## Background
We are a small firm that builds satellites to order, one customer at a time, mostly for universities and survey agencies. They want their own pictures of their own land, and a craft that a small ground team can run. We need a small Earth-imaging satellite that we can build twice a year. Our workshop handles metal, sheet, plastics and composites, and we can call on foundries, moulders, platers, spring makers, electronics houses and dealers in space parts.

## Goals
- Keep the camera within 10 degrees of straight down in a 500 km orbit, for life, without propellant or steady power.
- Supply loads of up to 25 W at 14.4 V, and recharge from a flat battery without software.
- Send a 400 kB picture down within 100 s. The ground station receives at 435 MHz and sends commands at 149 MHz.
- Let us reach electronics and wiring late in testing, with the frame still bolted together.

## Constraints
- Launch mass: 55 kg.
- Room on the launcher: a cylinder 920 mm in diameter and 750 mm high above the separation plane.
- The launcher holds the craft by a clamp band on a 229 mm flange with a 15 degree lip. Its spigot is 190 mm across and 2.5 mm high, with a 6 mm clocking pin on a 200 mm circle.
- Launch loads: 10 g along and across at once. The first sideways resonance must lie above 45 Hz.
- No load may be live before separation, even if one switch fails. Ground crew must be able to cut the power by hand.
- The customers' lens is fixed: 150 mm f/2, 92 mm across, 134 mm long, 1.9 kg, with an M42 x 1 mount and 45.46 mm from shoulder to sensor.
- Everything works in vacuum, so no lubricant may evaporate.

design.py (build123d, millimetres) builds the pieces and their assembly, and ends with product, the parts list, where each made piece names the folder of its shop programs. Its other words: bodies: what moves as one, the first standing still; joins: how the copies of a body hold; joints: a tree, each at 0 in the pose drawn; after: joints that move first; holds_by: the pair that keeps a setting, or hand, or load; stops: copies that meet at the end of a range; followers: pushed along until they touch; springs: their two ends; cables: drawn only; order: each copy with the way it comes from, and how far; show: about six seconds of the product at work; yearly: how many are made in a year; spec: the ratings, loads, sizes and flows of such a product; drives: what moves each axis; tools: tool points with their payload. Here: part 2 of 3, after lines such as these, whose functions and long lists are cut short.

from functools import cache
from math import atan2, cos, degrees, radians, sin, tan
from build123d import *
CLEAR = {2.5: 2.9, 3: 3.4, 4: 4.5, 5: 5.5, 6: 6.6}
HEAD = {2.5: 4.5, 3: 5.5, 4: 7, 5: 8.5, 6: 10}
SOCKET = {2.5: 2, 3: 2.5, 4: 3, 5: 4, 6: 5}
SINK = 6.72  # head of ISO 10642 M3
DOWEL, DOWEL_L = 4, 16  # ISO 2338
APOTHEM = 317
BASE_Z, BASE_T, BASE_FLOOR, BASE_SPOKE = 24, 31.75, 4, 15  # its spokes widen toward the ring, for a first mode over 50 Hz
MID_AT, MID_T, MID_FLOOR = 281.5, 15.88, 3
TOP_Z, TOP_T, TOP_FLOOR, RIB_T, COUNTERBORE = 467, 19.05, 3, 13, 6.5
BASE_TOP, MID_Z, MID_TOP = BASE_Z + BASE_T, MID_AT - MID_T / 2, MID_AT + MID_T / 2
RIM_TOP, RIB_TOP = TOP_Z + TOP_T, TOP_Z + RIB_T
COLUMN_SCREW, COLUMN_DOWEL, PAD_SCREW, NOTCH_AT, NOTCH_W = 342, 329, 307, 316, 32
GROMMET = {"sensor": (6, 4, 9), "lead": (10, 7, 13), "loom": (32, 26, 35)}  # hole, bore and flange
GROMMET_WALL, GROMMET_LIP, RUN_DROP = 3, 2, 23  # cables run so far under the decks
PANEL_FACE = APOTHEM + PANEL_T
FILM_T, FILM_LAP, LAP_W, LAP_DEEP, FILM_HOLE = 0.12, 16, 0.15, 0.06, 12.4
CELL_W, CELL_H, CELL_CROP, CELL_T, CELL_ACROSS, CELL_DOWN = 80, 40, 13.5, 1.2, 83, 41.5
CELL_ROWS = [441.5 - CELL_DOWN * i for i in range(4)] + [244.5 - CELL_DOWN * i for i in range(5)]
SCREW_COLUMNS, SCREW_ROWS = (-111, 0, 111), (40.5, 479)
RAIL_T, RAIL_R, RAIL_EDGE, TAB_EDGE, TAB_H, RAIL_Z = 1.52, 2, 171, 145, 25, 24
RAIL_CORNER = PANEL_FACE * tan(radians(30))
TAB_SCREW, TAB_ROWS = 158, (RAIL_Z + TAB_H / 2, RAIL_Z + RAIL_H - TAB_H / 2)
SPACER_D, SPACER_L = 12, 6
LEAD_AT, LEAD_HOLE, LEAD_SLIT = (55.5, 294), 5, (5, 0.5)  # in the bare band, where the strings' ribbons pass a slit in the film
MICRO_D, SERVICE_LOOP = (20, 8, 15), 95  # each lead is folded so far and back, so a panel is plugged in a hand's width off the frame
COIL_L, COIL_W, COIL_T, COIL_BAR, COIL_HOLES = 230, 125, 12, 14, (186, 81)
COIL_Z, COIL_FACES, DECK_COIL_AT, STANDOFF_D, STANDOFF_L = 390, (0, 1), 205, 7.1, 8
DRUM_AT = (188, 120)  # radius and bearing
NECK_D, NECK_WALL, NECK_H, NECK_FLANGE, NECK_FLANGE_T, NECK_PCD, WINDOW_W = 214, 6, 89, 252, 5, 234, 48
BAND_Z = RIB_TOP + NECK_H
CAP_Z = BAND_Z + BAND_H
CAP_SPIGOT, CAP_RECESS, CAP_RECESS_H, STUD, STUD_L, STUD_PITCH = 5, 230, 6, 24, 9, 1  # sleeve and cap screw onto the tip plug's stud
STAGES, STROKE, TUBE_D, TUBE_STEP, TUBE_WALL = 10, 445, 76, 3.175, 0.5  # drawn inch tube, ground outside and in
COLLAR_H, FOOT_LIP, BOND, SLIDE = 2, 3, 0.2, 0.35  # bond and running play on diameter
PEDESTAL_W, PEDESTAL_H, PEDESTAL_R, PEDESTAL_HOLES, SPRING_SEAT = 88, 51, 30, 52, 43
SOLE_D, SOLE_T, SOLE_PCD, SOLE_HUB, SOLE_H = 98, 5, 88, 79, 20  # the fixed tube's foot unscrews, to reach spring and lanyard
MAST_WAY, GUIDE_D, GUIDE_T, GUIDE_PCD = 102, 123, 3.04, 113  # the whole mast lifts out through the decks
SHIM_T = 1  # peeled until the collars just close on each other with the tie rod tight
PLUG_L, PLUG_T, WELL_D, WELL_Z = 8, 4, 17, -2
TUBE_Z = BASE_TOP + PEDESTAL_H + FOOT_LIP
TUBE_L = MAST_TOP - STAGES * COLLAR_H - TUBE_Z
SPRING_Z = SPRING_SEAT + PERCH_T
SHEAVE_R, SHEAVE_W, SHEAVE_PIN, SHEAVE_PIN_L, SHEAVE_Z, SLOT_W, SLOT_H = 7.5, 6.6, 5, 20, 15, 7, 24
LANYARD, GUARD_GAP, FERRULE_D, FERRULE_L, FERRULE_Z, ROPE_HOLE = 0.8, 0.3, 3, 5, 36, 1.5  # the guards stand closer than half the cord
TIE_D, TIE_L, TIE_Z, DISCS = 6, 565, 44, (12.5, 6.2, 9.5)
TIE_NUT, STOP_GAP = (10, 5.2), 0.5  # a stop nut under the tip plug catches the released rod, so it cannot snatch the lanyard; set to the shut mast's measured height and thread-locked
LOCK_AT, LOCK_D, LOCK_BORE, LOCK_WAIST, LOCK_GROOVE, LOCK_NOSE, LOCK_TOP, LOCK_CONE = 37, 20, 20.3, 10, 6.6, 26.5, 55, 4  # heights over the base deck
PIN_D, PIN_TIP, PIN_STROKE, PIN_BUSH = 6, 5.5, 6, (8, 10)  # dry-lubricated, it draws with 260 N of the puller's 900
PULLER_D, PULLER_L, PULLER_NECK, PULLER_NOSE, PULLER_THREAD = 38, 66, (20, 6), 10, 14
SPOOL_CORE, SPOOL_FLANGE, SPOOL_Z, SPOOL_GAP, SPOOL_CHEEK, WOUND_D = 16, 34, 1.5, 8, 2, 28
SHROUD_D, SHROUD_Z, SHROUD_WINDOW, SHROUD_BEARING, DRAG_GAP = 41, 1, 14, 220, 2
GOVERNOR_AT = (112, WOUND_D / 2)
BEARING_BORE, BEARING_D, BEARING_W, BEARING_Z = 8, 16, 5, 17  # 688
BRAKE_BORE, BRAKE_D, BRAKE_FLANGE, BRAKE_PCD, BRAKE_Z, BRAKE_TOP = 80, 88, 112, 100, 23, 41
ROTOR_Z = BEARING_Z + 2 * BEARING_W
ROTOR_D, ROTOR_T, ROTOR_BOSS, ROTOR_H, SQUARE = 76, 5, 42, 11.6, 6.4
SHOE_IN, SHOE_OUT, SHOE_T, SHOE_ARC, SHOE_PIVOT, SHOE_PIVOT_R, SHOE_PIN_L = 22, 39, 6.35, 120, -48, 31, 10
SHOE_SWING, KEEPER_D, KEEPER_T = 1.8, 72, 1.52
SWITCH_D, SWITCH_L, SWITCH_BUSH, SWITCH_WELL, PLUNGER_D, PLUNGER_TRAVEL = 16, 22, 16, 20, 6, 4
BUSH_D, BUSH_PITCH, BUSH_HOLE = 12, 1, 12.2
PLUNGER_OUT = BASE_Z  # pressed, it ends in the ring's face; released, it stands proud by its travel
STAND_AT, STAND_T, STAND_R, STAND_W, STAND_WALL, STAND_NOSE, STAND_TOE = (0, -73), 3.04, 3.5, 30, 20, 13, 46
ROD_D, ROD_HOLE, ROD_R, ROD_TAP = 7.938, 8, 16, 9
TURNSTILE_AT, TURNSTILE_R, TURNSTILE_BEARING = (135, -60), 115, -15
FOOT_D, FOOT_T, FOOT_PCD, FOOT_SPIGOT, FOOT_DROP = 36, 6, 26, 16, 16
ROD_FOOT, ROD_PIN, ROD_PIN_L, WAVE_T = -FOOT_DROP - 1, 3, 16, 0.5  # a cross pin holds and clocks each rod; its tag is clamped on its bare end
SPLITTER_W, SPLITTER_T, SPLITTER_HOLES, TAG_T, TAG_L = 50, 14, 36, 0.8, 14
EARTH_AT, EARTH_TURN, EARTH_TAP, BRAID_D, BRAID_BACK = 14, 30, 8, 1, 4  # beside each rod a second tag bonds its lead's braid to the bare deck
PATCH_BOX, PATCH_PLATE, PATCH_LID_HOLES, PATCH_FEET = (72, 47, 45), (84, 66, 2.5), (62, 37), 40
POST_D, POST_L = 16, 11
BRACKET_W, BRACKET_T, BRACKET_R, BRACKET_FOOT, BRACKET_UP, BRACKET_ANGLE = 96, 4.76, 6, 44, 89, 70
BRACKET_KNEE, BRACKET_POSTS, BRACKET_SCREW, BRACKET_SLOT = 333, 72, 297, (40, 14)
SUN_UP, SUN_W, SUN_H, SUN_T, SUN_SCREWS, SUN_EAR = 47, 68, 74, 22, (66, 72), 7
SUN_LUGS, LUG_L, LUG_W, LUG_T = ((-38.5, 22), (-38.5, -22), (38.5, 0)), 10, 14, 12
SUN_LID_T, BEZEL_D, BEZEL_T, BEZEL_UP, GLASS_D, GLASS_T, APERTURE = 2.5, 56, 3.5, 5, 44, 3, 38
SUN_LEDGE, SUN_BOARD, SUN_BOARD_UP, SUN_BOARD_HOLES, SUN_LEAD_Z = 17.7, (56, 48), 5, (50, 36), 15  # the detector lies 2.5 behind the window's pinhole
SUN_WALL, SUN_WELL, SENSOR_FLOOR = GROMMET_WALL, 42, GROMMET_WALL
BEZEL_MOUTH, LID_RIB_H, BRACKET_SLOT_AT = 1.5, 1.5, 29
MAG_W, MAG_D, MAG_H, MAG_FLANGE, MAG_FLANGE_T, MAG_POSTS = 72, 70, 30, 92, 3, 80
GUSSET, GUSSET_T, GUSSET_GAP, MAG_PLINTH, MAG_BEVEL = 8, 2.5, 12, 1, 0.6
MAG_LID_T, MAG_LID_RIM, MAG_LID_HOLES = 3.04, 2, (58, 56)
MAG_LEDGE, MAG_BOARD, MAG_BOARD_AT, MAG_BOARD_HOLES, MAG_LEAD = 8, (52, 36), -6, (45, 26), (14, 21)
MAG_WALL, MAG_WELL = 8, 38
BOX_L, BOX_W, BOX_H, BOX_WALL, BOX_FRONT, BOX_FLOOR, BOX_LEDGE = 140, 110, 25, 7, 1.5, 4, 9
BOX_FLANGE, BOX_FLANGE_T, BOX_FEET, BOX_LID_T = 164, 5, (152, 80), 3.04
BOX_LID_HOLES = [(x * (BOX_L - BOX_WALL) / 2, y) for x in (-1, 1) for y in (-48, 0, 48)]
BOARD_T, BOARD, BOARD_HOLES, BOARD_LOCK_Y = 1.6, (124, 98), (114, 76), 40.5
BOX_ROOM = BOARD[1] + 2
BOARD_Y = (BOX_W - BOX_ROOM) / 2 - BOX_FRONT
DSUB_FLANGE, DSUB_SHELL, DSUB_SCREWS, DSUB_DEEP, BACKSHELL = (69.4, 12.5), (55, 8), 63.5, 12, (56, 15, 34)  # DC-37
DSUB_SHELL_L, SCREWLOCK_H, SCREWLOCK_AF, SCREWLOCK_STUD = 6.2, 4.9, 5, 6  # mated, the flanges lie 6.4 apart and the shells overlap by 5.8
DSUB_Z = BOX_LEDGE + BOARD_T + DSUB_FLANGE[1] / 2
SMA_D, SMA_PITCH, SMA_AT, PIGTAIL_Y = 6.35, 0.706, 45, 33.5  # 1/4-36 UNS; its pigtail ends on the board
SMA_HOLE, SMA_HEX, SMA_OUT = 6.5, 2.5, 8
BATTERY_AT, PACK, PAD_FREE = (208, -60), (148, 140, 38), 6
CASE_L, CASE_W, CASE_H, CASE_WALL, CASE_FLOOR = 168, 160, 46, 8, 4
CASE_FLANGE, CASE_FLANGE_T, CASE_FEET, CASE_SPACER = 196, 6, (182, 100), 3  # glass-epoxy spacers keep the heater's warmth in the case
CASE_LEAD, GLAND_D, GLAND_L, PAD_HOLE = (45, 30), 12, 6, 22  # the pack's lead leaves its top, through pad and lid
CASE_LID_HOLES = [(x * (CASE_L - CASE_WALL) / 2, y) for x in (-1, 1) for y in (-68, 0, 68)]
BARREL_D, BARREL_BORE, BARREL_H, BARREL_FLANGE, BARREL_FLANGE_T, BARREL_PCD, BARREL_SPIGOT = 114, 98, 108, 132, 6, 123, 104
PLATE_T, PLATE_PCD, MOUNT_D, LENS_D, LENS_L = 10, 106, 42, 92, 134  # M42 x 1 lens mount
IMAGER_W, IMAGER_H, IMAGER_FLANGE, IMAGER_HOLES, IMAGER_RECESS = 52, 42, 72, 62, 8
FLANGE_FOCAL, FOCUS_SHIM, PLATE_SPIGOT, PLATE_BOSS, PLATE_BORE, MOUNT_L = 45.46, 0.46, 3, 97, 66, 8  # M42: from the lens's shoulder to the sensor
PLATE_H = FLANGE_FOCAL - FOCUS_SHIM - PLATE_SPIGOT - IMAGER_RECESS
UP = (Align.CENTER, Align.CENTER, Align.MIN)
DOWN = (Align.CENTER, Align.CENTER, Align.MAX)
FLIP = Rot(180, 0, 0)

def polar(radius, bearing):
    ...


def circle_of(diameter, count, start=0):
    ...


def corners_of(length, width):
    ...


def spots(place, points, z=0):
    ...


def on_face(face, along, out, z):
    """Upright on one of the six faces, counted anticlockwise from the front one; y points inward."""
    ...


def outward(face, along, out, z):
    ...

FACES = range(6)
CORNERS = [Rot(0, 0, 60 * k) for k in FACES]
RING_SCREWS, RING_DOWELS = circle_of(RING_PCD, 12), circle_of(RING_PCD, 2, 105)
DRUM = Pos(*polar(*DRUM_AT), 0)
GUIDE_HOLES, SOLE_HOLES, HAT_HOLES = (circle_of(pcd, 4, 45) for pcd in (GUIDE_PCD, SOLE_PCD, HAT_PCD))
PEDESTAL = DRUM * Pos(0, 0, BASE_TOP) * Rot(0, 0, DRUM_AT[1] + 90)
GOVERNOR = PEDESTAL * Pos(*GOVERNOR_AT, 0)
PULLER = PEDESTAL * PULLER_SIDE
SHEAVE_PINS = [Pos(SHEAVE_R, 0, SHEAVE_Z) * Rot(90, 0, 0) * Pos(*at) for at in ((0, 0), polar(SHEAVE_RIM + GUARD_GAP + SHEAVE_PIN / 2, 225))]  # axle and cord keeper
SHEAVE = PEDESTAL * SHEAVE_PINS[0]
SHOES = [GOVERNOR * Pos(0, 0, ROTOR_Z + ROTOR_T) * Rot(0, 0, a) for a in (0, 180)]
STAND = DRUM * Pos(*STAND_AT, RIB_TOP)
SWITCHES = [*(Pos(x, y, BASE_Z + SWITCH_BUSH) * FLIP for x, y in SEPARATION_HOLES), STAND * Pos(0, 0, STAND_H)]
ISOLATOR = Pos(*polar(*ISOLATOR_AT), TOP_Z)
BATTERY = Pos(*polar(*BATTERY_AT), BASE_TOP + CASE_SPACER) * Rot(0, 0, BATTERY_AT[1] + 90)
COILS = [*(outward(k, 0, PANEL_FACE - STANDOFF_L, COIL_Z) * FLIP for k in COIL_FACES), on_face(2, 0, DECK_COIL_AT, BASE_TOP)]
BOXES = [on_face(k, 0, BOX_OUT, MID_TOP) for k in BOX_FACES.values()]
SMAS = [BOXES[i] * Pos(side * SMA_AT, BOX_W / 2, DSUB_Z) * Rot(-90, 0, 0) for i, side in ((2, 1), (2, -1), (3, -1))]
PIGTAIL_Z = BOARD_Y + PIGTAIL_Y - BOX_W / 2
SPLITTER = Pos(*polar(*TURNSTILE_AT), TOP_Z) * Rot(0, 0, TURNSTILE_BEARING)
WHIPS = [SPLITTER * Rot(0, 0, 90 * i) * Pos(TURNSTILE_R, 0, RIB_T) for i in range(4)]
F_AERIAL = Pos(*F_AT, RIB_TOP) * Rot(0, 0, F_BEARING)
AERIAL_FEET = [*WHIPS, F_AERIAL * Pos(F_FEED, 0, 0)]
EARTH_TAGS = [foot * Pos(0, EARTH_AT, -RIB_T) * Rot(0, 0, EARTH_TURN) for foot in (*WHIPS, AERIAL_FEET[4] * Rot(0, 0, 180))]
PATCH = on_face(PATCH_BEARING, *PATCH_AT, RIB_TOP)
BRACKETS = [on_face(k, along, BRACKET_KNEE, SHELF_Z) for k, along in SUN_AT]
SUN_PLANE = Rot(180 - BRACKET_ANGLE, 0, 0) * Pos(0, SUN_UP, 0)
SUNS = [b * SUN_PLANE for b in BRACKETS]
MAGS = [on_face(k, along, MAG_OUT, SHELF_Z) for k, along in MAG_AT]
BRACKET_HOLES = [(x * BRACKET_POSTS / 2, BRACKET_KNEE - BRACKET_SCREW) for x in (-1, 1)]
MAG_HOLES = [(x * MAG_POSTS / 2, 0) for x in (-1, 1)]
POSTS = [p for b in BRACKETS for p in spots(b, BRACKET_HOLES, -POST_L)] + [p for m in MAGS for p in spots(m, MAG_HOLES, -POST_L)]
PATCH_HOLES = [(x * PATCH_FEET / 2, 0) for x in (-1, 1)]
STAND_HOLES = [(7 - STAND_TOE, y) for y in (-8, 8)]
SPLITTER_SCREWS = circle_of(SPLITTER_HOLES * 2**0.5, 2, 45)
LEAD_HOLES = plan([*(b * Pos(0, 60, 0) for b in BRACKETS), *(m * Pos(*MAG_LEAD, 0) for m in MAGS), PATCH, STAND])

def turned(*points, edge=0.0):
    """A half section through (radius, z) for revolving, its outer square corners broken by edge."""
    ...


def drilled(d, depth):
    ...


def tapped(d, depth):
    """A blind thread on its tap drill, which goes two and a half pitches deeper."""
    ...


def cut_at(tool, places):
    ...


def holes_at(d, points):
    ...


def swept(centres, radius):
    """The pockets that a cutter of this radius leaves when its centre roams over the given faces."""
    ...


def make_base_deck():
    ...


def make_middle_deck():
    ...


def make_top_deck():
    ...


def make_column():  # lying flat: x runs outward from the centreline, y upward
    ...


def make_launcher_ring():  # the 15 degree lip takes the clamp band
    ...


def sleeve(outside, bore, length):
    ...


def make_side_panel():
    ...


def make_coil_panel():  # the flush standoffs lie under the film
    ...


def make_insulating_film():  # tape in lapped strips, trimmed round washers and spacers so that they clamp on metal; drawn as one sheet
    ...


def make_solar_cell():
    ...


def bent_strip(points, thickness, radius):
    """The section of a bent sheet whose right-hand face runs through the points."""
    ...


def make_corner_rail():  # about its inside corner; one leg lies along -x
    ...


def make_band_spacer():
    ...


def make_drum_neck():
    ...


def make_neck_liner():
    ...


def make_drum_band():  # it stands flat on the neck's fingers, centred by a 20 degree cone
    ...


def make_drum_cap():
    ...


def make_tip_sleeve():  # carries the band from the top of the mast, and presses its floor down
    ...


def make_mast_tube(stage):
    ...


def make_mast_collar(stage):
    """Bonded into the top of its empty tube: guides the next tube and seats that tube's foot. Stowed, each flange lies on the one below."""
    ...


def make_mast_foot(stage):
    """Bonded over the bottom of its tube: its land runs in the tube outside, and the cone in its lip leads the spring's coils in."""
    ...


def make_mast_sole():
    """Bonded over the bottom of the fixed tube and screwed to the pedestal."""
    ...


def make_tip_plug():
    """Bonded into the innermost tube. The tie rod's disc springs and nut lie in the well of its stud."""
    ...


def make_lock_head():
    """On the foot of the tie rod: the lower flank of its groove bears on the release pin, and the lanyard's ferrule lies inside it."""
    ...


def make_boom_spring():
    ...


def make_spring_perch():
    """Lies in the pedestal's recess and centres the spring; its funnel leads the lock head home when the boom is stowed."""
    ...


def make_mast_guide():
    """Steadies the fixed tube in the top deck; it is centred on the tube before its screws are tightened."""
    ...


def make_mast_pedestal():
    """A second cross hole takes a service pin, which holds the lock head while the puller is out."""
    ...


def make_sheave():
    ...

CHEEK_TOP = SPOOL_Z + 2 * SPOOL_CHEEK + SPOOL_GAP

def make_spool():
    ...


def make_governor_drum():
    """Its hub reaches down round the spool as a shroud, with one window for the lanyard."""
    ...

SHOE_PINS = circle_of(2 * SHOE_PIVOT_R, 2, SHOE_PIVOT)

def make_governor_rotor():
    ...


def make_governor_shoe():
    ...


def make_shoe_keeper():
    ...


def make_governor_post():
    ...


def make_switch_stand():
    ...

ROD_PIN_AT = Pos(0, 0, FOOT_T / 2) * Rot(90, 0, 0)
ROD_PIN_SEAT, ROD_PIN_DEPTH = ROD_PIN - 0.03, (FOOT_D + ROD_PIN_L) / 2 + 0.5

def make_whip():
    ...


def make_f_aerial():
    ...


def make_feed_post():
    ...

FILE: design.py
def make_aerial_insulator():
    spigot = FOOT_SPIGOT / 2 - 0.05
    with BuildPart() as foot:
        revolve(turned((ROD_HOLE / 2, -FOOT_DROP), (spigot, -FOOT_DROP), (spigot, 0), (FOOT_D / 2, 0), (FOOT_D / 2, FOOT_T), (ROD_HOLE / 2, FOOT_T), edge=0.4))
        cut_at(drilled(ROD_PIN, ROD_PIN_DEPTH), [ROD_PIN_AT * Pos(0, 0, FOOT_D / 2)])
        holes_at(CLEAR[3], circle_of(FOOT_PCD, 4, 45))
    return foot.part


PATCH_FLOOR = GROMMET_WALL


def make_patch_pedestal():
    length, width, height = PATCH_BOX
    with BuildPart() as box:
        Box(length, width, height, align=UP)
        with BuildSketch(Plane.XY.offset(PATCH_FLOOR)):
            RectangleRounded(length - 10, width - 10, 12)
        extrude(amount=height, mode=Mode.SUBTRACT)
        holes_at(CLEAR[4], PATCH_HOLES)
        holes_at(GROMMET["lead"][0], [(0, 0)])
        cut_at(tapped(3, 8), spots(Pos(), corners_of(*PATCH_LID_HOLES), height))
    return box.part


# Sensors
def make_sensor_post():
    return sleeve(POST_D, CLEAR[4], POST_L)


def make_sensor_bracket():  # about the outside of its knee; the foot runs along +y
    with BuildPart() as bracket:
        section = bent_strip([polar(BRACKET_UP, 180 - BRACKET_ANGLE), (0, 0), (BRACKET_FOOT, 0)], BRACKET_T, BRACKET_R)
        extrude(Plane.YZ * section, BRACKET_W / 2, both=True)
        holes_at(CLEAR[4], BRACKET_HOLES)
        with BuildSketch():
            with Locations((0, BRACKET_SLOT_AT)):
                SlotOverall(*BRACKET_SLOT)
        extrude(amount=BRACKET_T, mode=Mode.SUBTRACT)
        with Locations(*(p * FLIP for p in spots(SUN_PLANE, SUN_LUGS, -BRACKET_T))):
            CounterSinkHole(CLEAR[3] / 2, SINK / 2, BRACKET_T, 90)
    return bracket.part


BLEND = 3.2


def sun_outline(lugs=()):
    """The sensor's outline with its four round ears, blended into the walls."""
    with BuildSketch() as grown:
        Rectangle(SUN_W + 2 * BLEND, SUN_H + 2 * BLEND - 4)
        Rectangle(SUN_W + 2 * BLEND - 4, SUN_H + 2 * BLEND)
        with Locations(*corners_of(*SUN_SCREWS)):
            Circle(SUN_EAR / 2 + BLEND)
        if lugs:
            with Locations(*lugs):
                RectangleRounded(LUG_L + 2 * BLEND, LUG_W + 2 * BLEND, BLEND + 0.5)
    return swept(grown.sketch, -BLEND)[0]


def make_sun_sensor_housing():
    with BuildPart() as housing:
        extrude(sun_outline(), SUN_T)
        extrude(sun_outline(SUN_LUGS), LUG_T)
        for floor, width in ((SUN_LEDGE, SUN_W - 2 * SUN_WALL), (SENSOR_FLOOR, SUN_WELL)):
            with BuildSketch(Plane.XY.offset(floor)):
                RectangleRounded(width, SUN_H - 2 * SUN_WALL, 5)
            extrude(amount=SUN_T, mode=Mode.SUBTRACT)
        cut_at(tapped(2.5, 7), spots(Pos(), corners_of(*SUN_SCREWS), SUN_T))
        cut_at(tapped(2.5, 6), spots(Pos(0, SUN_BOARD_UP, 0), corners_of(*SUN_BOARD_HOLES), SUN_LEDGE))
        cut_at(tapped(3, 7), [p * FLIP for p in spots(Pos(), SUN_LUGS)])
        with Locations(Pos(0, -SUN_H / 2, SUN_LEAD_Z) * Rot(90, 0, 0)):
            Cylinder(GROMMET["sensor"][0] / 2, 10, mode=Mode.SUBTRACT)
    return housing.part


def make_sun_sensor_lid():
    top = SUN_LID_T + BEZEL_T
    with BuildPart() as lid:
        extrude(sun_outline(), SUN_LID_T)
        with BuildSketch(mode=Mode.PRIVATE) as ribs:
            with Locations((0, BEZEL_UP)):
                Circle(BEZEL_D / 2 + BLEND)
            for x, y in corners_of(*SUN_SCREWS)[::2]:
                reach = Vector(x, y - BEZEL_UP)
                with Locations(Vector(0, BEZEL_UP) + reach.normalized() * (reach.length - 5) / 2):
                    SlotCenterToCenter(reach.length - 5, 2.5 + 2 * BLEND, rotation=degrees(atan2(reach.Y, reach.X)))
        extrude(swept(ribs.sketch, -BLEND), SUN_LID_T + LID_RIB_H)
        with Locations((0, BEZEL_UP)):
            Cylinder(BEZEL_D / 2, top, align=UP)
        with Locations((0, BEZEL_UP, top)):
            CounterBoreHole(APERTURE / 2, GLASS_D / 2 + 0.1, GLASS_T + BEZEL_MOUTH)
        chamfer(edges().group_by(Axis.Z)[-1].sort_by(SortBy.RADIUS)[0], BEZEL_MOUTH)
        holes_at(CLEAR[2.5], corners_of(*SUN_SCREWS))
    return lid.part


def make_magnetometer_box():
    with BuildPart() as box:
        Box(MAG_W, MAG_D, MAG_H, align=UP)
        chamfer(edges().group_by(Axis.Z)[-1], MAG_BEVEL)
        Box(MAG_FLANGE, MAG_D + 2 * MAG_PLINTH, MAG_FLANGE_T, align=UP)
        with BuildSketch(mode=Mode.PRIVATE) as webs:
            Rectangle(MAG_W + 2 * BLEND, MAG_D)
            with GridLocations(1, GUSSET_GAP + GUSSET_T, 1, 2):
                Rectangle(MAG_FLANGE + 2 * BLEND, GUSSET_T + 2 * BLEND)
        with BuildPart():
            extrude(swept(webs.sketch, -BLEND), MAG_FLANGE_T + GUSSET)
            with BuildSketch(Plane.XZ):
                Trapezoid(MAG_W + 2 * (GUSSET + MAG_FLANGE_T) + 1, MAG_FLANGE_T + GUSSET, 45, align=(Align.CENTER, Align.MIN))
            extrude(amount=MAG_D, both=True, mode=Mode.INTERSECT)
        for floor, length, wall in ((MAG_H - MAG_LID_T, MAG_W - 2 * MAG_LID_RIM, MAG_LID_RIM), (MAG_LEDGE, MAG_W - 2 * MAG_WALL, MAG_WALL), (SENSOR_FLOOR, MAG_WELL, MAG_WALL)):
            with BuildSketch(Plane.XY.offset(floor)):
                RectangleRounded(length, MAG_D - 2 * wall, 5)
            extrude(amount=MAG_H, mode=Mode.SUBTRACT)
        holes_at(CLEAR[4], MAG_HOLES)
        holes_at(GROMMET["sensor"][0], [MAG_LEAD])
        holes_at(2.5, [(x, y + MAG_BOARD_AT) for x, y in corners_of(*MAG_BOARD_HOLES)])
        cut_at(tapped(3, 7), spots(Pos(), corners_of(*MAG_LID_HOLES), MAG_H - MAG_LID_T))
    return box.part


def make_magnetometer_lid():
    with BuildPart() as lid:
        with BuildSketch():
            RectangleRounded(MAG_W - 2 * MAG_LID_RIM - 0.4, MAG_D - 2 * MAG_LID_RIM - 0.4, 5)
        extrude(amount=MAG_LID_T)
        with Locations(*spots(Pos(), corners_of(*MAG_LID_HOLES), MAG_LID_T)):
            CounterSinkHole(CLEAR[3] / 2, SINK / 2, counter_sink_angle=90)
    return lid.part


def bare_board(size, holes, d):
    with BuildPart() as board:
        with BuildSketch():
            RectangleRounded(*size, 5 if d > 3 else 2)
        extrude(amount=BOARD_T)
        holes_at(d, corners_of(*holes))
    return board.part


def make_sun_sensor_board():
    return bare_board(SUN_BOARD, SUN_BOARD_HOLES, 2.7)


def make_magnetometer_board():
    return bare_board(MAG_BOARD, MAG_BOARD_HOLES, 2.7)


def make_box_board():
    """The outline that the power, computer, radio and payload boards share, with the holes for the socket's board locks."""
    with BuildPart() as board:
        add(bare_board(BOARD, BOARD_HOLES, 3.2))
        holes_at(3.2, [(x * DSUB_SCREWS / 2, BOARD_LOCK_Y) for x in (-1, 1)])
    return board.part


# Electronics, battery and camera
def make_electronics_box():
    front = BOX_W / 2
    with BuildPart() as box:
        for length, height in ((BOX_L, BOX_H), (BOX_FLANGE, BOX_FLANGE_T)):
            with BuildSketch():
                RectangleRounded(length, BOX_W, 3)
            extrude(amount=height)
        for floor, length in ((BOX_LEDGE, BOX_L - 2 * BOX_WALL), (BOX_FLOOR, BOARD_HOLES[0] - 8)):
            with BuildSketch(Plane.XY.offset(floor)):
                with Locations((0, BOARD_Y)):
                    RectangleRounded(length, BOX_ROOM, 5)
            extrude(amount=BOX_H, mode=Mode.SUBTRACT)
        with Locations((0, front, DSUB_Z - DSUB_SHELL[1] / 2 - 1)):
            Box(DSUB_SHELL[0] + 2, 4 * BOX_FRONT, BOX_H, align=UP, mode=Mode.SUBTRACT)
        for d, x in ((CLEAR[3], DSUB_SCREWS / 2), (SMA_HOLE, SMA_AT)):
            with Locations(*(Pos(side * x, front, DSUB_Z) * Rot(90, 0, 0) for side in (-1, 1))):
                Cylinder(d / 2, 4 * BOX_FRONT, mode=Mode.SUBTRACT)
        holes_at(CLEAR[4], corners_of(*BOX_FEET))
        holes_at(3, [(x, y + BOARD_Y) for x, y in corners_of(*BOARD_HOLES)])
        cut_at(tapped(3, 9), spots(Pos(), BOX_LID_HOLES, BOX_H))
    return box.part


def flat_lid(length, width, holes, gland=None):
    with BuildPart() as lid:
        with BuildSketch():
            RectangleRounded(length + 4, width, 3)
        extrude(amount=BOX_LID_T)
        holes_at(CLEAR[3], holes)
        if gland:
            holes_at(BUSH_HOLE, [gland])
    return lid.part


def make_box_lid():
    return flat_lid(BOX_L, BOX_W, BOX_LID_HOLES)


def make_battery_case():
    with BuildPart() as case:
        for length, height in ((CASE_L, CASE_H), (CASE_FLANGE, CASE_FLANGE_T)):
            with BuildSketch():
                RectangleRounded(length, CASE_W, 4)
            extrude(amount=height)
        with BuildSketch(Plane.XY.offset(CASE_FLOOR)):
            RectangleRounded(PACK[0] + 1, PACK[1] + 1, 9)
        extrude(amount=CASE_H, mode=Mode.SUBTRACT)
        holes_at(CLEAR[5], corners_of(*CASE_FEET))
        cut_at(tapped(3, 9), spots(Pos(), CASE_LID_HOLES, CASE_H))
    return case.part


def make_battery_lid():
    return flat_lid(CASE_L, CASE_W, CASE_LID_HOLES, CASE_LEAD)


def make_battery_pad():  # the lid squeezes it by a third
    with BuildPart() as pad:
        with BuildSketch():
            RectangleRounded(PACK[0] - 8, PACK[1] - 8, 9)
        extrude(amount=PAD_FREE)
        holes_at(PAD_HOLE, [CASE_LEAD])
    return pad.part


def make_camera_barrel():
    bore, spigot = BARREL_BORE / 2, BARREL_SPIGOT / 2 - 0.05
    with BuildPart() as barrel:
        revolve(turned((bore, -5), (spigot, -5), (spigot, 0), (BARREL_FLANGE / 2, 0), (BARREL_FLANGE / 2, BARREL_FLANGE_T), (BARREL_D / 2, BARREL_FLANGE_T),
                       (BARREL_D / 2, BARREL_H), (bore, BARREL_H), edge=0.5))
        holes_at(CLEAR[4], circle_of(BARREL_PCD, 6, 30))
        cut_at(tapped(4, 9), spots(Pos(), circle_of(PLATE_PCD, 6), BARREL_H))
    return barrel.part


def make_camera_plate():
    spigot, boss, bore, floor = BARREL_BORE / 2 - 0.05, PLATE_BOSS / 2, PLATE_BORE / 2, MOUNT_L - PLATE_SPIGOT
    with BuildPart() as plate:
        revolve(turned((MOUNT_D / 2, -PLATE_SPIGOT), (spigot, -PLATE_SPIGOT), (spigot, 0), (BARREL_D / 2, 0), (BARREL_D / 2, PLATE_T), (boss, PLATE_T), (boss, PLATE_H),
                       (bore, PLATE_H), (bore, floor), (MOUNT_D / 2, floor), edge=0.5))
        holes_at(CLEAR[4], circle_of(PLATE_PCD, 6))
        cut_at(tapped(4, 9), spots(Pos(), corners_of(IMAGER_HOLES, IMAGER_HOLES), PLATE_H))
    return plate.part


# Bought units
def stepped(*steps):
    """A round body from (diameter, from, to); a negative diameter is a bore."""
    with BuildPart() as body:
        for d, low, high in steps:
            with Locations((0, 0, low)):
                Cylinder(abs(d) / 2, high - low, align=UP, mode=Mode.ADD if d > 0 else Mode.SUBTRACT)
    return body.part


def block(length, width, height, radius, holes=(), d=0):
    with BuildPart() as body:
        with BuildSketch():
            RectangleRounded(length, width, radius)
        extrude(amount=height)
        if holes:
            holes_at(d, holes)
    return body.part


def make_torque_coil():
    with BuildPart() as coil:
        with BuildSketch():
            RectangleRounded(COIL_L, COIL_W, 22)
            RectangleRounded(COIL_L - 2 * COIL_BAR, COIL_W - 2 * COIL_BAR, 8, mode=Mode.SUBTRACT)
        extrude(amount=COIL_T)
        with BuildSketch():
            with Locations(*corners_of(*COIL_HOLES)):
                RectangleRounded(20, 20, 4)
        extrude(amount=4)
        holes_at(CLEAR[4], corners_of(*COIL_HOLES))
    return coil.part


def make_imager():
    with BuildPart() as imager:
        add(block(IMAGER_FLANGE, IMAGER_FLANGE, 5, 4, corners_of(IMAGER_HOLES, IMAGER_HOLES), CLEAR[4]))
        add(block(IMAGER_W, IMAGER_W, IMAGER_H, 4))
        Cylinder(16, IMAGER_RECESS, align=UP, mode=Mode.SUBTRACT)
    return imager.part


def make_patch_aerial():
    with BuildPart() as patch:
        add(block(*PATCH_PLATE, 1))
        Cylinder(4, 9, align=DOWN)
        with Locations(*spots(Pos(), corners_of(*PATCH_LID_HOLES), PATCH_PLATE[2])):
            CounterSinkHole(CLEAR[3] / 2, SINK / 2, counter_sink_angle=90)
    return patch.part


JACK_HOLES = [(x * DSUB_SCREWS / 2, 0) for x in (-1, 1)]


def make_harness_socket():  # right-angle; z points out of the box from the flange
    with BuildPart() as socket:
        Box(*DSUB_FLANGE, DSUB_DEEP, align=DOWN)
        with BuildSketch():
            Trapezoid(*DSUB_SHELL, 80)
            fillet(vertices(), 2)
        extrude(amount=DSUB_SHELL_L)
        holes_at(3, JACK_HOLES)
    return socket.part


def make_harness_plug():  # z points from its flange toward the cable
    with BuildPart() as plug:
        add(block(*DSUB_FLANGE, 2, 1, JACK_HOLES, CLEAR[3]))
        add(block(*BACKSHELL, 3))
        with BuildSketch():
            for grown, mode in ((1.3, Mode.ADD), (0.3, Mode.SUBTRACT)):
                with BuildSketch(mode=mode):
                    Trapezoid(DSUB_SHELL[0] + 1.2 * grown, DSUB_SHELL[1] + grown, 80)
                    fillet(vertices(), 2 + grown / 2)
        extrude(amount=0.2 - DSUB_SHELL_L)
    return plug.part


def make_screwlock():  # clamps the socket's flange to the wall, and takes the plug's jack screw
    with BuildPart() as post:
        add(nut(3, SCREWLOCK_AF, SCREWLOCK_H))
        add(stepped((3, -SCREWLOCK_STUD, 0), (4, 0, 0.3)))
    return post.part


def make_pin_puller():
    stop = 10 + PIN_STROKE
    return stepped((PULLER_D, PULLER_NECK[1], PULLER_L), (PULLER_NECK[0], 0, PULLER_NECK[1]), (PULLER_THREAD, -PULLER_NOSE, 0), (-PIN_D - 0.1, -PULLER_NOSE, stop), (-PIN_D - 4.1, 6, stop))


def make_release_pin():
    tip, r = PIN_TIP - PEDESTAL_W / 2, PIN_D / 2
    with BuildPart() as pin:
        revolve(turned((0, tip), (r, tip), (r, 6), (r + 2, 6), (r + 2, 10), (0, 10), edge=0.5))
    return pin.part


def make_coax_socket():
    with BuildPart() as sma:
        add(stepped((SMA_D, -BOX_FRONT, SMA_OUT)))
        with BuildSketch(Plane.XY.offset(-BOX_FRONT)):
            RegularPolygon(4, 6, major_radius=False)
        extrude(amount=-SMA_HEX)
    return sma.part


def grommet(size):
    hole, bore, flange = GROMMET[size]
    return stepped((flange, 0, GROMMET_LIP), (hole, -GROMMET_WALL, 0), (flange, -GROMMET_WALL - GROMMET_LIP, -GROMMET_WALL), (-bore, -GROMMET_WALL - GROMMET_LIP, GROMMET_LIP))


def make_cable_holder():  # hangs from z = 0; the cable runs along x
    with BuildPart() as holder:
        Box(14, 14, 2, align=DOWN)
        Box(4, 4, RUN_DROP, align=DOWN)
        with Locations(Pos(0, 0, -RUN_DROP) * Rot(0, 90, 0)):
            Cylinder(6, 4)
            Cylinder(4.5, 4, mode=Mode.SUBTRACT)
    return holder.part


def make_cable_gland():
    with BuildPart() as gland:
        revolve(turned((2.7, -GLAND_L), (GLAND_D / 2, -GLAND_L), (GLAND_D / 2, 5.5), (8.35, 5.5), (8.35, 16.5), (6, 22), (2.7, 22)))
        add(nut(5.4, 15, 3.5))
    return gland.part


def make_solder_tag():
    with BuildPart() as tag:
        with BuildSketch():
            Circle(4.5)
            Rectangle(TAG_L, 4, align=(Align.MAX, Align.CENTER))
            Circle(2.15, mode=Mode.SUBTRACT)
        extrude(amount=-TAG_T)
    return tag.part


# Standard parts
def cap_screw(d, length):
    with BuildPart() as screw:
        revolve(turned((0, -length), (0.38 * d, -length), (d / 2, 0.12 * d - length), (d / 2, 0), (HEAD[d] / 2, 0), (HEAD[d] / 2, 0.9 * d), (0.45 * HEAD[d], d), (0, d)))
        with BuildSketch(Plane.XY.offset(d)):
            RegularPolygon(SOCKET[d] / 2, 6, major_radius=False)
        extrude(amount=-0.55 * d, mode=Mode.SUBTRACT)
    return screw.part


def sunk_screw(length):
    with BuildPart() as screw:
        revolve(turned((0, -length), (1.2, -length), (1.5, 0.3 - length), (1.5, 1.5 - SINK / 2), (SINK / 2, 0), (0, 0)))
        with BuildSketch():
            RegularPolygon(1, 6, major_radius=False)
        extrude(amount=-1.3, mode=Mode.SUBTRACT)
    return screw.part


def nut(d, flats, height):
    with BuildPart() as part:
        with BuildSketch():
            RegularPolygon(flats / 2, 6, major_radius=False)
            Circle(d / 2, mode=Mode.SUBTRACT)
        extrude(amount=height)
    return part.part


def lock_nut():
    with BuildPart() as part:
        add(nut(6, 10, 5.2))
        add(stepped((9, 5.2, 7), (-6, 5.2, 7)))
    return part.part


def dowel(d, length):
    with BuildPart() as pin:
        revolve(turned((0, 0), (d / 2, 0), (d / 2, length), (0, length), edge=d / 10))
    return pin.part


def washer(outside, bore, thickness):
    return stepped((outside, 0, thickness), (-bore, 0, thickness))


# Screws by their job: thread, length and places
FILM_FACE = PANEL_FACE + FILM_T
PANEL_WASHERS = [outward(k, x, PANEL_FACE, z) for k in FACES for z in SCREW_ROWS for x in SCREW_COLUMNS]
SPACERS = [outward(k, x, PANEL_FACE, MID_AT) for k in FACES for x in SCREW_COLUMNS]
RAIL_WASHERS = [outward(k, x, PANEL_FACE + RAIL_T, z) for k in FACES for z in TAB_ROWS for x in (-TAB_SCREW, TAB_SCREW)]
CAMERA = Pos(0, 0, BASE_TOP + BARREL_H)
BOARDS = [box * Pos(0, BOARD_Y, BOX_LEDGE) for box in BOXES]
FRONTS = [box * Pos(0, BOX_W / 2, DSUB_Z) * Rot(-90, 0, 0) for box in BOXES]
PLUGS = [front * Pos(0, 0, SCREWLOCK_H) for front in FRONTS]
GLAND = BATTERY * Pos(*CASE_LEAD, CASE_H + BOX_LID_T)
LENS = CAMERA * Pos(0, 0, -PLATE_SPIGOT - FOCUS_SHIM)
TAGS = [foot * Pos(0, 0, ROD_FOOT) for foot in AERIAL_FEET]
SUN_BOARDS = [sun * Pos(0, SUN_BOARD_UP, SUN_LEDGE) for sun in SUNS]
SUN_GROMMETS = [sun * Pos(0, SUN_WALL - SUN_H / 2, SUN_LEAD_Z) * Rot(-90, 0, 0) for sun in SUNS]
MAG_BOARDS = [mag * Pos(0, MAG_BOARD_AT, MAG_LEDGE) for mag in MAGS]


def over(units, points, z):
    return [p for unit in units for p in spots(unit, points, z)]


def under(units, points, z):
    return [p * FLIP for p in over(units, points, z)]


ORIGIN, CENTRE = [Pos()], [(0, 0)]

SCREWS = {
    "Ring screw": (6, 45, over(ORIGIN, RING_SCREWS, BASE_TOP)),
    "Base screw": (6, 45, under(CORNERS, [(COLUMN_SCREW, 0)], BASE_Z)),
    "Middle deck screw": (6, 25, over(CORNERS, [(PAD_SCREW, 0)], MID_TOP)),
    "Top deck screw": (6, 25, over(CORNERS, [(COLUMN_SCREW, 0)], RIM_TOP - COUNTERBORE)),
    "Panel screw": (4, 12, over(PANEL_WASHERS, CENTRE, 1)),
    "Band screw": (6, 20, over(SPACERS, CENTRE, SPACER_L)),
    "Rail screw": (5, 16, over(RAIL_WASHERS, CENTRE, 2)),
    "Coil screw": (4, 10, over(COILS, corners_of(*COIL_HOLES), 4)),
    "Pedestal screw": (5, 40, under([PEDESTAL], corners_of(PEDESTAL_HOLES, PEDESTAL_HOLES), -BASE_T)),
    "Sole screw": (4, 12, over([PEDESTAL], SOLE_HOLES, PEDESTAL_H + SOLE_T)),
    "Sleeve screw": (4, 10, under([DRUM], HAT_HOLES, BAND_Z)),
    "Governor screw": (4, 35, over([GOVERNOR], circle_of(BRAKE_PCD, 3), ROTOR_Z)),
    "Neck screw": (4, 12, over([DRUM], circle_of(NECK_PCD, 6), RIB_TOP + NECK_FLANGE_T)),
    "Guide screw": (4, 10, over([DRUM], GUIDE_HOLES, RIB_TOP + GUIDE_T)),
    "Stand screw": (4, 10, over([STAND], STAND_HOLES, STAND_T)),
    "Insulator screw": (3, 12, over(AERIAL_FEET, circle_of(FOOT_PCD, 4, 45), FOOT_T)),
    "Aerial screw": (4, 8, under(TAGS + EARTH_TAGS, CENTRE, -TAG_T - WAVE_T)),
    "F aerial screw": (4, 20, under([F_AERIAL], CENTRE, -RIB_T)),
    "Splitter screw": (3, 20, under([SPLITTER], SPLITTER_SCREWS, -SPLITTER_T)),
    "Patch pedestal screw": (4, 10, over([PATCH], PATCH_HOLES, PATCH_FLOOR)),
    "Bracket screw": (4, 25, over(BRACKETS, BRACKET_HOLES, BRACKET_T)),
    "Magnetometer screw": (4, 20, over(MAGS, MAG_HOLES, MAG_FLANGE_T)),
    "Sensor board screw": (2.5, 6, over(SUN_BOARDS, corners_of(*SUN_BOARD_HOLES), BOARD_T) + over(MAG_BOARDS, corners_of(*MAG_BOARD_HOLES), BOARD_T)),
    "Sensor lid screw": (2.5, 8, over(SUNS, corners_of(*SUN_SCREWS), SUN_T + SUN_LID_T)),
    "Box screw": (4, 12, over(BOXES, corners_of(*BOX_FEET), BOX_FLANGE_T)),
    "Board screw": (3, 10, over(BOARDS, corners_of(*BOARD_HOLES), BOARD_T)),
    "Lid screw": (3, 10, over(BOXES, BOX_LID_HOLES, BOX_H + BOX_LID_T) + over([BATTERY], CASE_LID_HOLES, CASE_H + BOX_LID_T)),
    "Jack screw": (3, 6, over(PLUGS, JACK_HOLES, 2)),
    "Battery screw": (5, 20, over([BATTERY], corners_of(*CASE_FEET), CASE_FLANGE_T)),
    "Barrel screw": (4, 12, over(ORIGIN, circle_of(BARREL_PCD, 6, 30), BASE_TOP + BARREL_FLANGE_T)),
    "Camera plate screw": (4, 16, over([CAMERA], circle_of(PLATE_PCD, 6), PLATE_T)),
    "Imager screw": (4, 12, over([CAMERA], corners_of(IMAGER_HOLES, IMAGER_HOLES), PLATE_H + 5)),
}
SUNK_SCREWS = {
    "Sensor screw": (10, under(SUNS, SUN_LUGS, -BRACKET_T)),
    "Cover screw": (8, over(MAGS, corners_of(*MAG_LID_HOLES), MAG_H) + over([PATCH], corners_of(*PATCH_LID_HOLES), PATCH_BOX[2] + PATCH_PLATE[2])),
}


def screws(name):
    if name in SUNK_SCREWS:
        length, places = SUNK_SCREWS[name]
        return placed(sunk_screw(length), places)
    d, length, places = SCREWS[name]
    return placed(cap_screw(d, length), places)


def placed(piece, places):
    return [place * piece for place in places]


def stage_at(stage, z=0):
    return DRUM * Pos(0, 0, TUBE_Z + stage * COLLAR_H + z) * Rot(0, 0, DRUM_AT[1] + 90)


PLAIN_FACES = [k for k in FACES if k not in COIL_FACES]
CELLS = [outward(k, CELL_ACROSS * column, FILM_FACE, z) * Rot(0, 0, 0 if abs(column) > 1 else 180) for k in FACES for column in (-1.5, -0.5, 0.5, 1.5) for z in CELL_ROWS]
PANEL_PLUGS = [outward(k, LEAD_AT[0], APOTHEM, LEAD_AT[1]) * FLIP for k in FACES]
COIL_LEAD = (COIL_W - COIL_BAR) / 2
COIL_PLUGS = [coil * Pos(-60, COIL_LEAD, COIL_T) for coil in COILS]
TIP = stage_at(STAGES, TUBE_L)


# Harness
def point(place, x=0, y=0, z=0):
    return (place * Pos(x, y, z)).position


def level(at, z):
    return Vector(at.X, at.Y, z)


def cable(d, finish, *points):
    """A fixed cable along straight runs, bent at each corner to a little over three diameters."""
    ways = [(b - a).normalized() for a, b in zip(points, points[1:])]
    through = [(points[0], ways[0])]
    for corner, a, b in zip(points[1:], ways, ways[1:]):
        if (reach := 3.3 * d * tan(radians(a.get_angle(b) / 2))) > 0.5:
            through += [(corner - a * reach, a), (corner + b * reach, b)]
    through.append((points[-1], ways[-1]))
    return {"d": d, "finish": finish, "through": [["frame", list(at), list(way)] for at, way in through]}


POWER, COMPUTER, RADIO, PAYLOAD = PLUGS
UPPER_RUN, LOWER_RUN, WAY_PITCH = TOP_Z - RUN_DROP, MID_Z - RUN_DROP, 6.3
WIRE, RED, COAX = "white plastic", "red plastic", "#b9824e plastic"
PAIR = ((1, RED), (-1, "black plastic"))  # out and back as single wires; the other leads are sheathed, with all their cores


def into(plug, way, row, ahead=24):
    """The last straight into one of a plug's eight ways, in its upper (1) or lower (-1) row."""
    return [point(plug, (way - 3.5) * WAY_PITCH, -3.5 * row, BACKSHELL[2] + z) for z in (ahead, 0)]


def from_above(plug, way, d, finish, *points):
    """Along the underside of the top deck, then down to the plug."""
    end = into(plug, way, 1)
    return cable(d, finish, *points, level(points[-1], UPPER_RUN), level(end[0], UPPER_RUN), *end)


def from_below(plug, way, bearing, d, finish, *points):
    """Along the underside of the middle deck, then up through its grommet."""
    end, eye = into(plug, way, -1, 50), Vector(polar(9, bearing))
    return cable(d, finish, *points, level(points[-1], LOWER_RUN), level(eye, LOWER_RUN), level(eye, end[0].Z), *end)


def looped(plug, aside=0):
    """Out of a plug on a side panel, and up through a service loop that lies along the panel."""
    start, bend = (point(plug, aside, 0, MICRO_D[2] + z) for z in (0, 14))
    along, rise = plug.x_axis.direction * SERVICE_LOOP, Vector(0, 0, 24)
    turn = bend + rise * 2 + Vector(0, 0, aside)
    return start, bend, turn, turn - along, turn - along + rise, turn + rise


def link(a, a_way, b, b_way, finish):
    return cable(3, finish, *into(a, a_way, -1, 34)[::-1], *into(b, b_way, -1, 34))


def coax_to(sma, start):
    end = [point(sma, z=z) for z in (38, SMA_OUT)]
    return cable(2.5, COAX, start, level(start, UPPER_RUN), level(end[0], UPPER_RUN), *end)


SUN_LEADS = [[point(board, 0, -SUN_BOARD[1] / 2, SUN_LEAD_Z - SUN_LEDGE), point(sun, 0, -SUN_UP - 1.5, SUN_LEAD_Z)] for board, sun in zip(SUN_BOARDS, SUNS)]
BRAID_ENDS = [*(point(tag, -TAG_L - BRAID_BACK, 0, -TAG_T / 2) for tag in TAGS[:4]), point(TAGS[4], TAG_L - 2, 0, -TAG_T - BRAID_BACK)]
ISOLATOR_RUN, ISOLATOR_END = 400, into(POWER, 0, 1)
CABLES = [
    *(from_above(POWER, way, 3, RED, *looped(PANEL_PLUGS[k])) for way, k in enumerate((5, 0, 1, 2, 3, 4), 1)),
    *(from_above(COMPUTER, i + s / 5, 1.6, colour, *looped(COIL_PLUGS[i] * Rot(0, 0, 180), 2 * s)) for i in (0, 1) for s, colour in PAIR),
    *(from_above(COMPUTER, 2 + i, 2.5, WIRE, *lead, level(Vector(LEAD_HOLES[i]), lead[1].Z)) for i, lead in enumerate(SUN_LEADS)),
    *(from_above(COMPUTER, 5 + i, 2.5, WIRE, point(board, MAG_LEAD[0], MAG_BOARD[1] / 2, 4), point(mag, *MAG_LEAD, MAG_LEDGE + 4)) for i, (board, mag) in enumerate(zip(MAG_BOARDS, MAGS))),
    from_above(COMPUTER, 7, 2.5, WIRE, point(SWITCHES[2], z=-SWITCH_L)),
    cable(4, RED, point(ISOLATOR, z=-SWITCH_L), level(point(ISOLATOR), ISOLATOR_RUN), level(ISOLATOR_END[0], ISOLATOR_RUN), *ISOLATOR_END),
    from_below(POWER, 3, -45, 5, RED, point(BATTERY, *CASE_LEAD, CASE_FLOOR + PACK[2])),
    from_below(POWER, 4, 25, 3, RED, point(SWITCHES[0], z=-SWITCH_L)),
    from_below(POWER, 2, 210, 3, RED, point(SWITCHES[1], z=-SWITCH_L)),
    *(from_below(POWER, 5 + s / 5, 120 + 8 * s, 1.6, colour, point(PULLER, 0, 2 * s, PULLER_L), point(PULLER, 0, 2 * s, PULLER_L + 18)) for s, colour in PAIR),
    *(from_below(COMPUTER, 4 + s / 5, 70 + 8 * s, 1.6, colour, point(COIL_PLUGS[2], 2 * s, 0, MICRO_D[2])) for s, colour in PAIR),
    cable(4, WIRE, point(CAMERA, z=PLATE_H + IMAGER_H), level(Vector(), into(PAYLOAD, 3, -1)[0].Z), *into(PAYLOAD, 3, -1)),
    link(POWER, 7, COMPUTER, 0, RED), link(POWER, 0, RADIO, 7, RED), link(POWER, 1, PAYLOAD, 6, RED), link(COMPUTER, 1, RADIO, 5, WIRE), link(COMPUTER, 7, PAYLOAD, 0, WIRE),
    *(cable(2.5, COAX, point(tag, SPLITTER_W / 2 - TURNSTILE_R, 0, -TAG_T / 2), point(tag, -TAG_L, 0, -TAG_T / 2)) for tag in TAGS[:4]),
    coax_to(SMAS[0], point(SPLITTER, z=-SPLITTER_T)),
    coax_to(SMAS[1], point(TAGS[4], TAG_L - 2, 0, -TAG_T)),
    *(cable(BRAID_D, "tin", end, point(tag, -TAG_L, 0, -TAG_T)) for end, tag in zip(BRAID_ENDS, EARTH_TAGS)),
    coax_to(SMAS[2], point(PATCH, z=PATCH_BOX[2] - 9)),
    *(cable(1.1, COAX, point(sma, z=-BOX_FRONT - SMA_HEX), point(sma, z=PIGTAIL_Z), point(sma, 0, DSUB_FLANGE[1] / 2 - 1.3, PIGTAIL_Z)) for sma in SMAS),
    {"d": LANYARD, "finish": "#d8c050 plastic", "through": [
        ["tip", list(point(PEDESTAL, z=FERRULE_Z)), [0, 0, -1]], ["frame", list(point(PEDESTAL, z=SHEAVE_Z)), [0, 0, -1]],
        ["frame", list(point(PEDESTAL, SHEAVE_R, 0, SHEAVE_Z - SHEAVE_R)), list(PEDESTAL.x_axis.direction)],
        ["spool", list(point(PEDESTAL, GOVERNOR_AT[0], 0, SHEAVE_Z - SHEAVE_R)), list(PEDESTAL.x_axis.direction)]]},
]


def holders(z, shares):
    """A holder on each level run of over 150 at that height, so far along it; a pair's two wires share one."""
    runs = [(Vector(a[1]), Vector(b[1])) for lead in CABLES if lead["finish"] != PAIR[1][1] for a, b in zip(lead["through"], lead["through"][1:])]
    runs = [(a, b - a) for a, b in runs if abs(a.Z - z) + abs(b.Z - z) < 0.01 and (b - a).length > 150]
    return [Pos(a + run * share + Vector(0, 0, RUN_DROP)) * Rot(0, 0, degrees(atan2(run.Y, run.X))) for (a, run), share in zip(runs, shares)]


UPPER_HOLDERS = holders(UPPER_RUN, [0.35, 0.5, 0.5, 0.5, 0.5, 0.5, 0.45, 0.6, 0.5, 0.6, 0.5, 0.35, 0.5, 0.5])
LOWER_HOLDERS = holders(LOWER_RUN, [0.5])

if __name__ == "__main__":
    assembly = Compound(children=[
        Pos(0, 0, BASE_Z) * make_base_deck(),  # Base deck-1
        Pos(0, 0, MID_Z) * make_middle_deck(),  # Middle deck-1
        Pos(0, 0, TOP_Z) * make_top_deck(),  # Top deck-1
        Pos() * make_launcher_ring(),  # Launcher ring-1
        *placed(make_column(), [c * Pos(0, 0, BASE_TOP) * Rot(90, 0, 0) for c in CORNERS]),  # Column
        *placed(dowel(DOWEL, DOWEL_L), over(CORNERS, [(COLUMN_DOWEL, 0)], BASE_TOP - 7) + over(CORNERS, [(COLUMN_DOWEL, 0)], TOP_Z - 9) + over(ORIGIN, RING_DOWELS, BASE_Z - 9)),  # Dowel
        *placed(grommet("lead"), over(ORIGIN, LEAD_HOLES, TOP_Z + TOP_FLOOR) + over([PATCH], CENTRE, PATCH_FLOOR)),  # Lead grommet
        *placed(grommet("sensor"), SUN_GROMMETS + over(MAGS, [MAG_LEAD], SENSOR_FLOOR)),  # Sensor grommet
        Pos(0, 0, MID_Z + GROMMET_WALL) * grommet("loom"),  # Loom grommet-1
        *placed(make_cable_holder(), UPPER_HOLDERS + LOWER_HOLDERS),  # Cable holder
        *placed(make_side_panel(), [outward(k, 0, APOTHEM, 0) for k in PLAIN_FACES]),  # Side panel
        *placed(make_coil_panel(), [outward(k, 0, APOTHEM, 0) for k in COIL_FACES]),  # Coil panel
        *placed(make_insulating_film(), [outward(k, 0, PANEL_FACE, 0) for k in FACES]),  # Insulating film
        *placed(make_solar_cell(), CELLS),  # Solar cell
        *placed(block(*MICRO_D, 2), PANEL_PLUGS),  # Panel plug
        *placed(washer(STANDOFF_D, 4, STANDOFF_L), over(COILS[:2], corners_of(*COIL_HOLES), -STANDOFF_L)),  # Standoff
        *placed(make_torque_coil(), COILS),  # Torque coil
        *placed(block(*MICRO_D, 2), COIL_PLUGS),  # Coil plug
        *placed(make_corner_rail(), [on_face(k, RAIL_CORNER, PANEL_FACE, RAIL_Z) for k in FACES]),  # Corner rail
        *placed(washer(12, 4.3, 1), PANEL_WASHERS),  # Panel washer
        *placed(washer(18, 5.5, 2), RAIL_WASHERS),  # Rail washer
        *placed(make_band_spacer(), SPACERS),  # Band spacer
        DRUM * Pos(0, 0, RIB_TOP) * make_drum_neck(),  # Drum neck-1
        DRUM * Pos(0, 0, RIB_TOP) * Rot(0, 0, 90) * make_neck_liner(),  # Neck liner-1
        DRUM * Pos(0, 0, BAND_Z) * make_tip_sleeve(),  # Tip sleeve-1
        DRUM * Pos(0, 0, BAND_Z) * make_drum_band(),  # Drum band-1
        DRUM * Pos(0, 0, CAP_Z) * make_drum_cap(),  # Drum cap-1
        PEDESTAL * make_mast_pedestal(),  # Mast pedestal-1
        PEDESTAL * Pos(0, 0, PEDESTAL_H) * make_mast_sole(),  # Mast sole-1
        stage_at(0) * make_mast_tube(0),  # Mast tube 0-1
        stage_at(1) * make_mast_tube(1),  # Mast tube 1-1
        stage_at(2) * make_mast_tube(2),  # Mast tube 2-1
        stage_at(3) * make_mast_tube(3),  # Mast tube 3-1
        stage_at(4) * make_mast_tube(4),  # Mast tube 4-1
        stage_at(5) * make_mast_tube(5),  # Mast tube 5-1
        stage_at(6) * make_mast_tube(6),  # Mast tube 6-1
        stage_at(7) * make_mast_tube(7),  # Mast tube 7-1
        stage_at(8) * make_mast_tube(8),  # Mast tube 8-1
        stage_at(9) * make_mast_tube(9),  # Mast tube 9-1
        stage_at(10) * make_mast_tube(10),  # Mast tube 10-1
        stage_at(0, TUBE_L) * make_mast_collar(0),  # Mast collar 0-1
        stage_at(1, TUBE_L) * make_mast_collar(1),  # Mast collar 1-1
        stage_at(2, TUBE_L) * make_mast_collar(2),  # Mast collar 2-1
        stage_at(3, TUBE_L) * make_mast_collar(3),  # Mast collar 3-1
        stage_at(4, TUBE_L) * make_mast_collar(4),  # Mast collar 4-1
        stage_at(5, TUBE_L) * make_mast_collar(5),  # Mast collar 5-1
        stage_at(6, TUBE_L) * make_mast_collar(6),  # Mast collar 6-1
        stage_at(7, TUBE_L) * make_mast_collar(7),  # Mast collar 7-1
        stage_at(8, TUBE_L) * make_mast_collar(8),  # Mast collar 8-1
        stage_at(9, TUBE_L) * make_mast_collar(9),  # Mast collar 9-1
        stage_at(1) * make_mast_foot(1),  # Mast foot 1-1
        stage_at(2) * make_mast_foot(2),  # Mast foot 2-1
        stage_at(3) * make_mast_foot(3),  # Mast foot 3-1
        stage_at(4) * make_mast_foot(4),  # Mast foot 4-1
        stage_at(5) * make_mast_foot(5),  # Mast foot 5-1
        stage_at(6) * make_mast_foot(6),  # Mast foot 6-1
        stage_at(7) * make_mast_foot(7),  # Mast foot 7-1
        stage_at(8) * make_mast_foot(8),  # Mast foot 8-1
        stage_at(9) * make_mast_foot(9),  # Mast foot 9-1
        stage_at(10) * make_mast_foot(10),  # Mast foot 10-1
        TIP * make_tip_plug(),  # Tip plug-1
        PEDESTAL * make_lock_head(),  # Lock head-1
        PEDESTAL * Pos(0, 0, TIE_Z + TIE_L) * stepped((TIE_D, -TIE_L, 0)),  # Tie rod-1
        TIP * Pos(0, 0, WELL_Z) * washer(*DISCS),  # Disc springs-1
        TIP * Pos(0, 0, WELL_Z + DISCS[2]) * nut(TIE_D, *TIE_NUT),  # Tie nut-1
        TIP * Pos(0, 0, -PLUG_L - STOP_GAP) * FLIP * nut(TIE_D, *TIE_NUT),  # Stop nut-1
        PEDESTAL * Pos(0, 0, FERRULE_Z) * stepped((FERRULE_D, 0, FERRULE_L)),  # Lanyard ferrule-1
        TIP * Pos(0, 0, PLUG_T) * washer(45, STUD + 0.4, SHIM_T),  # Tip shim-1
        DRUM * Pos(0, 0, RIB_TOP) * make_mast_guide(),  # Mast guide-1
        PEDESTAL * Pos(0, 0, SPRING_SEAT) * make_spring_perch(),  # Spring perch-1
        PEDESTAL * Pos(0, 0, SPRING_Z) * make_boom_spring(),  # Boom spring-1
        SHEAVE * make_sheave(),  # Sheave-1
        *placed(dowel(SHEAVE_PIN, SHEAVE_PIN_L), [PEDESTAL * pin * Pos(0, 0, -SHEAVE_PIN_L / 2) for pin in SHEAVE_PINS]),  # Sheave pin
        PULLER * Pos(0, 0, (LOCK_BORE - PEDESTAL_W) / 2 + 0.1) * washer(PIN_BUSH[0], PIN_D + 0.05, PIN_BUSH[1]),  # Pin bush-1
        PULLER * make_pin_puller(),  # Pin puller-1
        PULLER * make_release_pin(),  # Release pin-1
        GOVERNOR * make_governor_drum(),  # Governor drum-1
        *placed(make_governor_post(), spots(GOVERNOR, circle_of(BRAKE_PCD, 3))),  # Governor post
        *placed(washer(BEARING_D, 10.8, BEARING_W), [GOVERNOR * Pos(0, 0, BEARING_Z + i * BEARING_W) for i in (0, 1)]),  # Bearing outer ring
        *placed(washer(10.6, BEARING_BORE, BEARING_W), [GOVERNOR * Pos(0, 0, BEARING_Z + i * BEARING_W) for i in (0, 1)]),  # Bearing inner ring
        GOVERNOR * make_spool(),  # Spool-1
        GOVERNOR * Pos(0, 0, CHEEK_TOP) * washer(20, 10.4, DRAG_GAP),  # Drag spring-1
        GOVERNOR * Pos(0, 0, SPOOL_Z + SPOOL_CHEEK + 0.1) * washer(WOUND_D - LANYARD, SPOOL_CORE, SPOOL_GAP - 0.2),  # Wound lanyard-1
        GOVERNOR * Pos(0, 0, ROTOR_Z) * make_governor_rotor(),  # Governor rotor-1
        *placed(dowel(DOWEL, SHOE_PIN_L), spots(GOVERNOR, SHOE_PINS, ROTOR_Z + 1)),  # Shoe pin
        *placed(make_governor_shoe(), SHOES),  # Governor shoe
        GOVERNOR * Pos(0, 0, ROTOR_Z + ROTOR_H) * make_shoe_keeper(),  # Shoe keeper-1
        GOVERNOR * Pos(0, 0, ROTOR_Z + ROTOR_H + KEEPER_T) * lock_nut(),  # Spool nut-1
        STAND * make_switch_stand(),  # Switch stand-1
        *placed(stepped((SWITCH_D, -SWITCH_L, 0), (BUSH_D, 0, SWITCH_BUSH), (-PLUNGER_D - 0.1, -4, SWITCH_BUSH), (-8.1, -4, PLUNGER_TRAVEL)), SWITCHES),  # Switch
        *placed(stepped((PLUNGER_D, -3, SWITCH_BUSH + PLUNGER_OUT), (8, -3, 0)), SWITCHES),  # Plunger
        *placed(nut(BUSH_D, 18, 6), over([ISOLATOR], CENTRE, TOP_FLOOR) + over(SWITCHES[2:], CENTRE, STAND_T)),  # Bush nut
        ISOLATOR * stepped((SWITCH_D, -SWITCH_L, 0), (BUSH_D, 0, 17)),  # Isolation socket-1
        ISOLATOR * stepped((15, 11, 24), (-BUSH_D, 11, 17)),  # Isolation plug-1
        *placed(make_whip(), WHIPS),  # Whip
        F_AERIAL * make_f_aerial(),  # F aerial-1
        AERIAL_FEET[4] * make_feed_post(),  # Feed post-1
        *placed(make_aerial_insulator(), AERIAL_FEET),  # Aerial insulator
        *placed(dowel(ROD_PIN, ROD_PIN_L), [foot * ROD_PIN_AT * Pos(0, 0, -ROD_PIN_L / 2) for foot in AERIAL_FEET]),  # Aerial pin
        *placed(make_solder_tag(), TAGS[:4] + [TAGS[4] * Rot(0, 0, 180)] + EARTH_TAGS),  # Solder tag
        *placed(washer(9, 4.3, WAVE_T), over(TAGS + EARTH_TAGS, CENTRE, -TAG_T - WAVE_T)),  # Tag washer
        SPLITTER * Pos(0, 0, -SPLITTER_T) * block(SPLITTER_W, SPLITTER_W, SPLITTER_T, 3, SPLITTER_SCREWS, CLEAR[3]),  # Splitter-1
        PATCH * make_patch_pedestal(),  # Patch pedestal-1
        PATCH * Pos(0, 0, PATCH_BOX[2]) * make_patch_aerial(),  # Patch aerial-1
        *placed(make_sensor_post(), POSTS),  # Sensor post
        *placed(make_sensor_bracket(), BRACKETS),  # Sensor bracket
        *placed(make_sun_sensor_housing(), SUNS),  # Sun sensor housing
        *placed(make_sun_sensor_board(), SUN_BOARDS),  # Sun sensor board
        *placed(make_sun_sensor_lid(), over(SUNS, CENTRE, SUN_T)),  # Sun sensor lid
        *placed(stepped((GLASS_D, 0, GLASS_T)), over(SUNS, [(0, BEZEL_UP)], SUN_T + SUN_LID_T + BEZEL_T - GLASS_T - BEZEL_MOUTH)),  # Sensor window
        *placed(make_magnetometer_box(), MAGS),  # Magnetometer box
        *placed(make_magnetometer_board(), MAG_BOARDS),  # Magnetometer board
        *placed(make_magnetometer_lid(), over(MAGS, CENTRE, MAG_H - MAG_LID_T)),  # Magnetometer lid
        *placed(make_electronics_box(), BOXES),  # Electronics box
        BOARDS[0] * make_box_board(),  # Power board-1
        BOARDS[1] * make_box_board(),  # Computer board-1
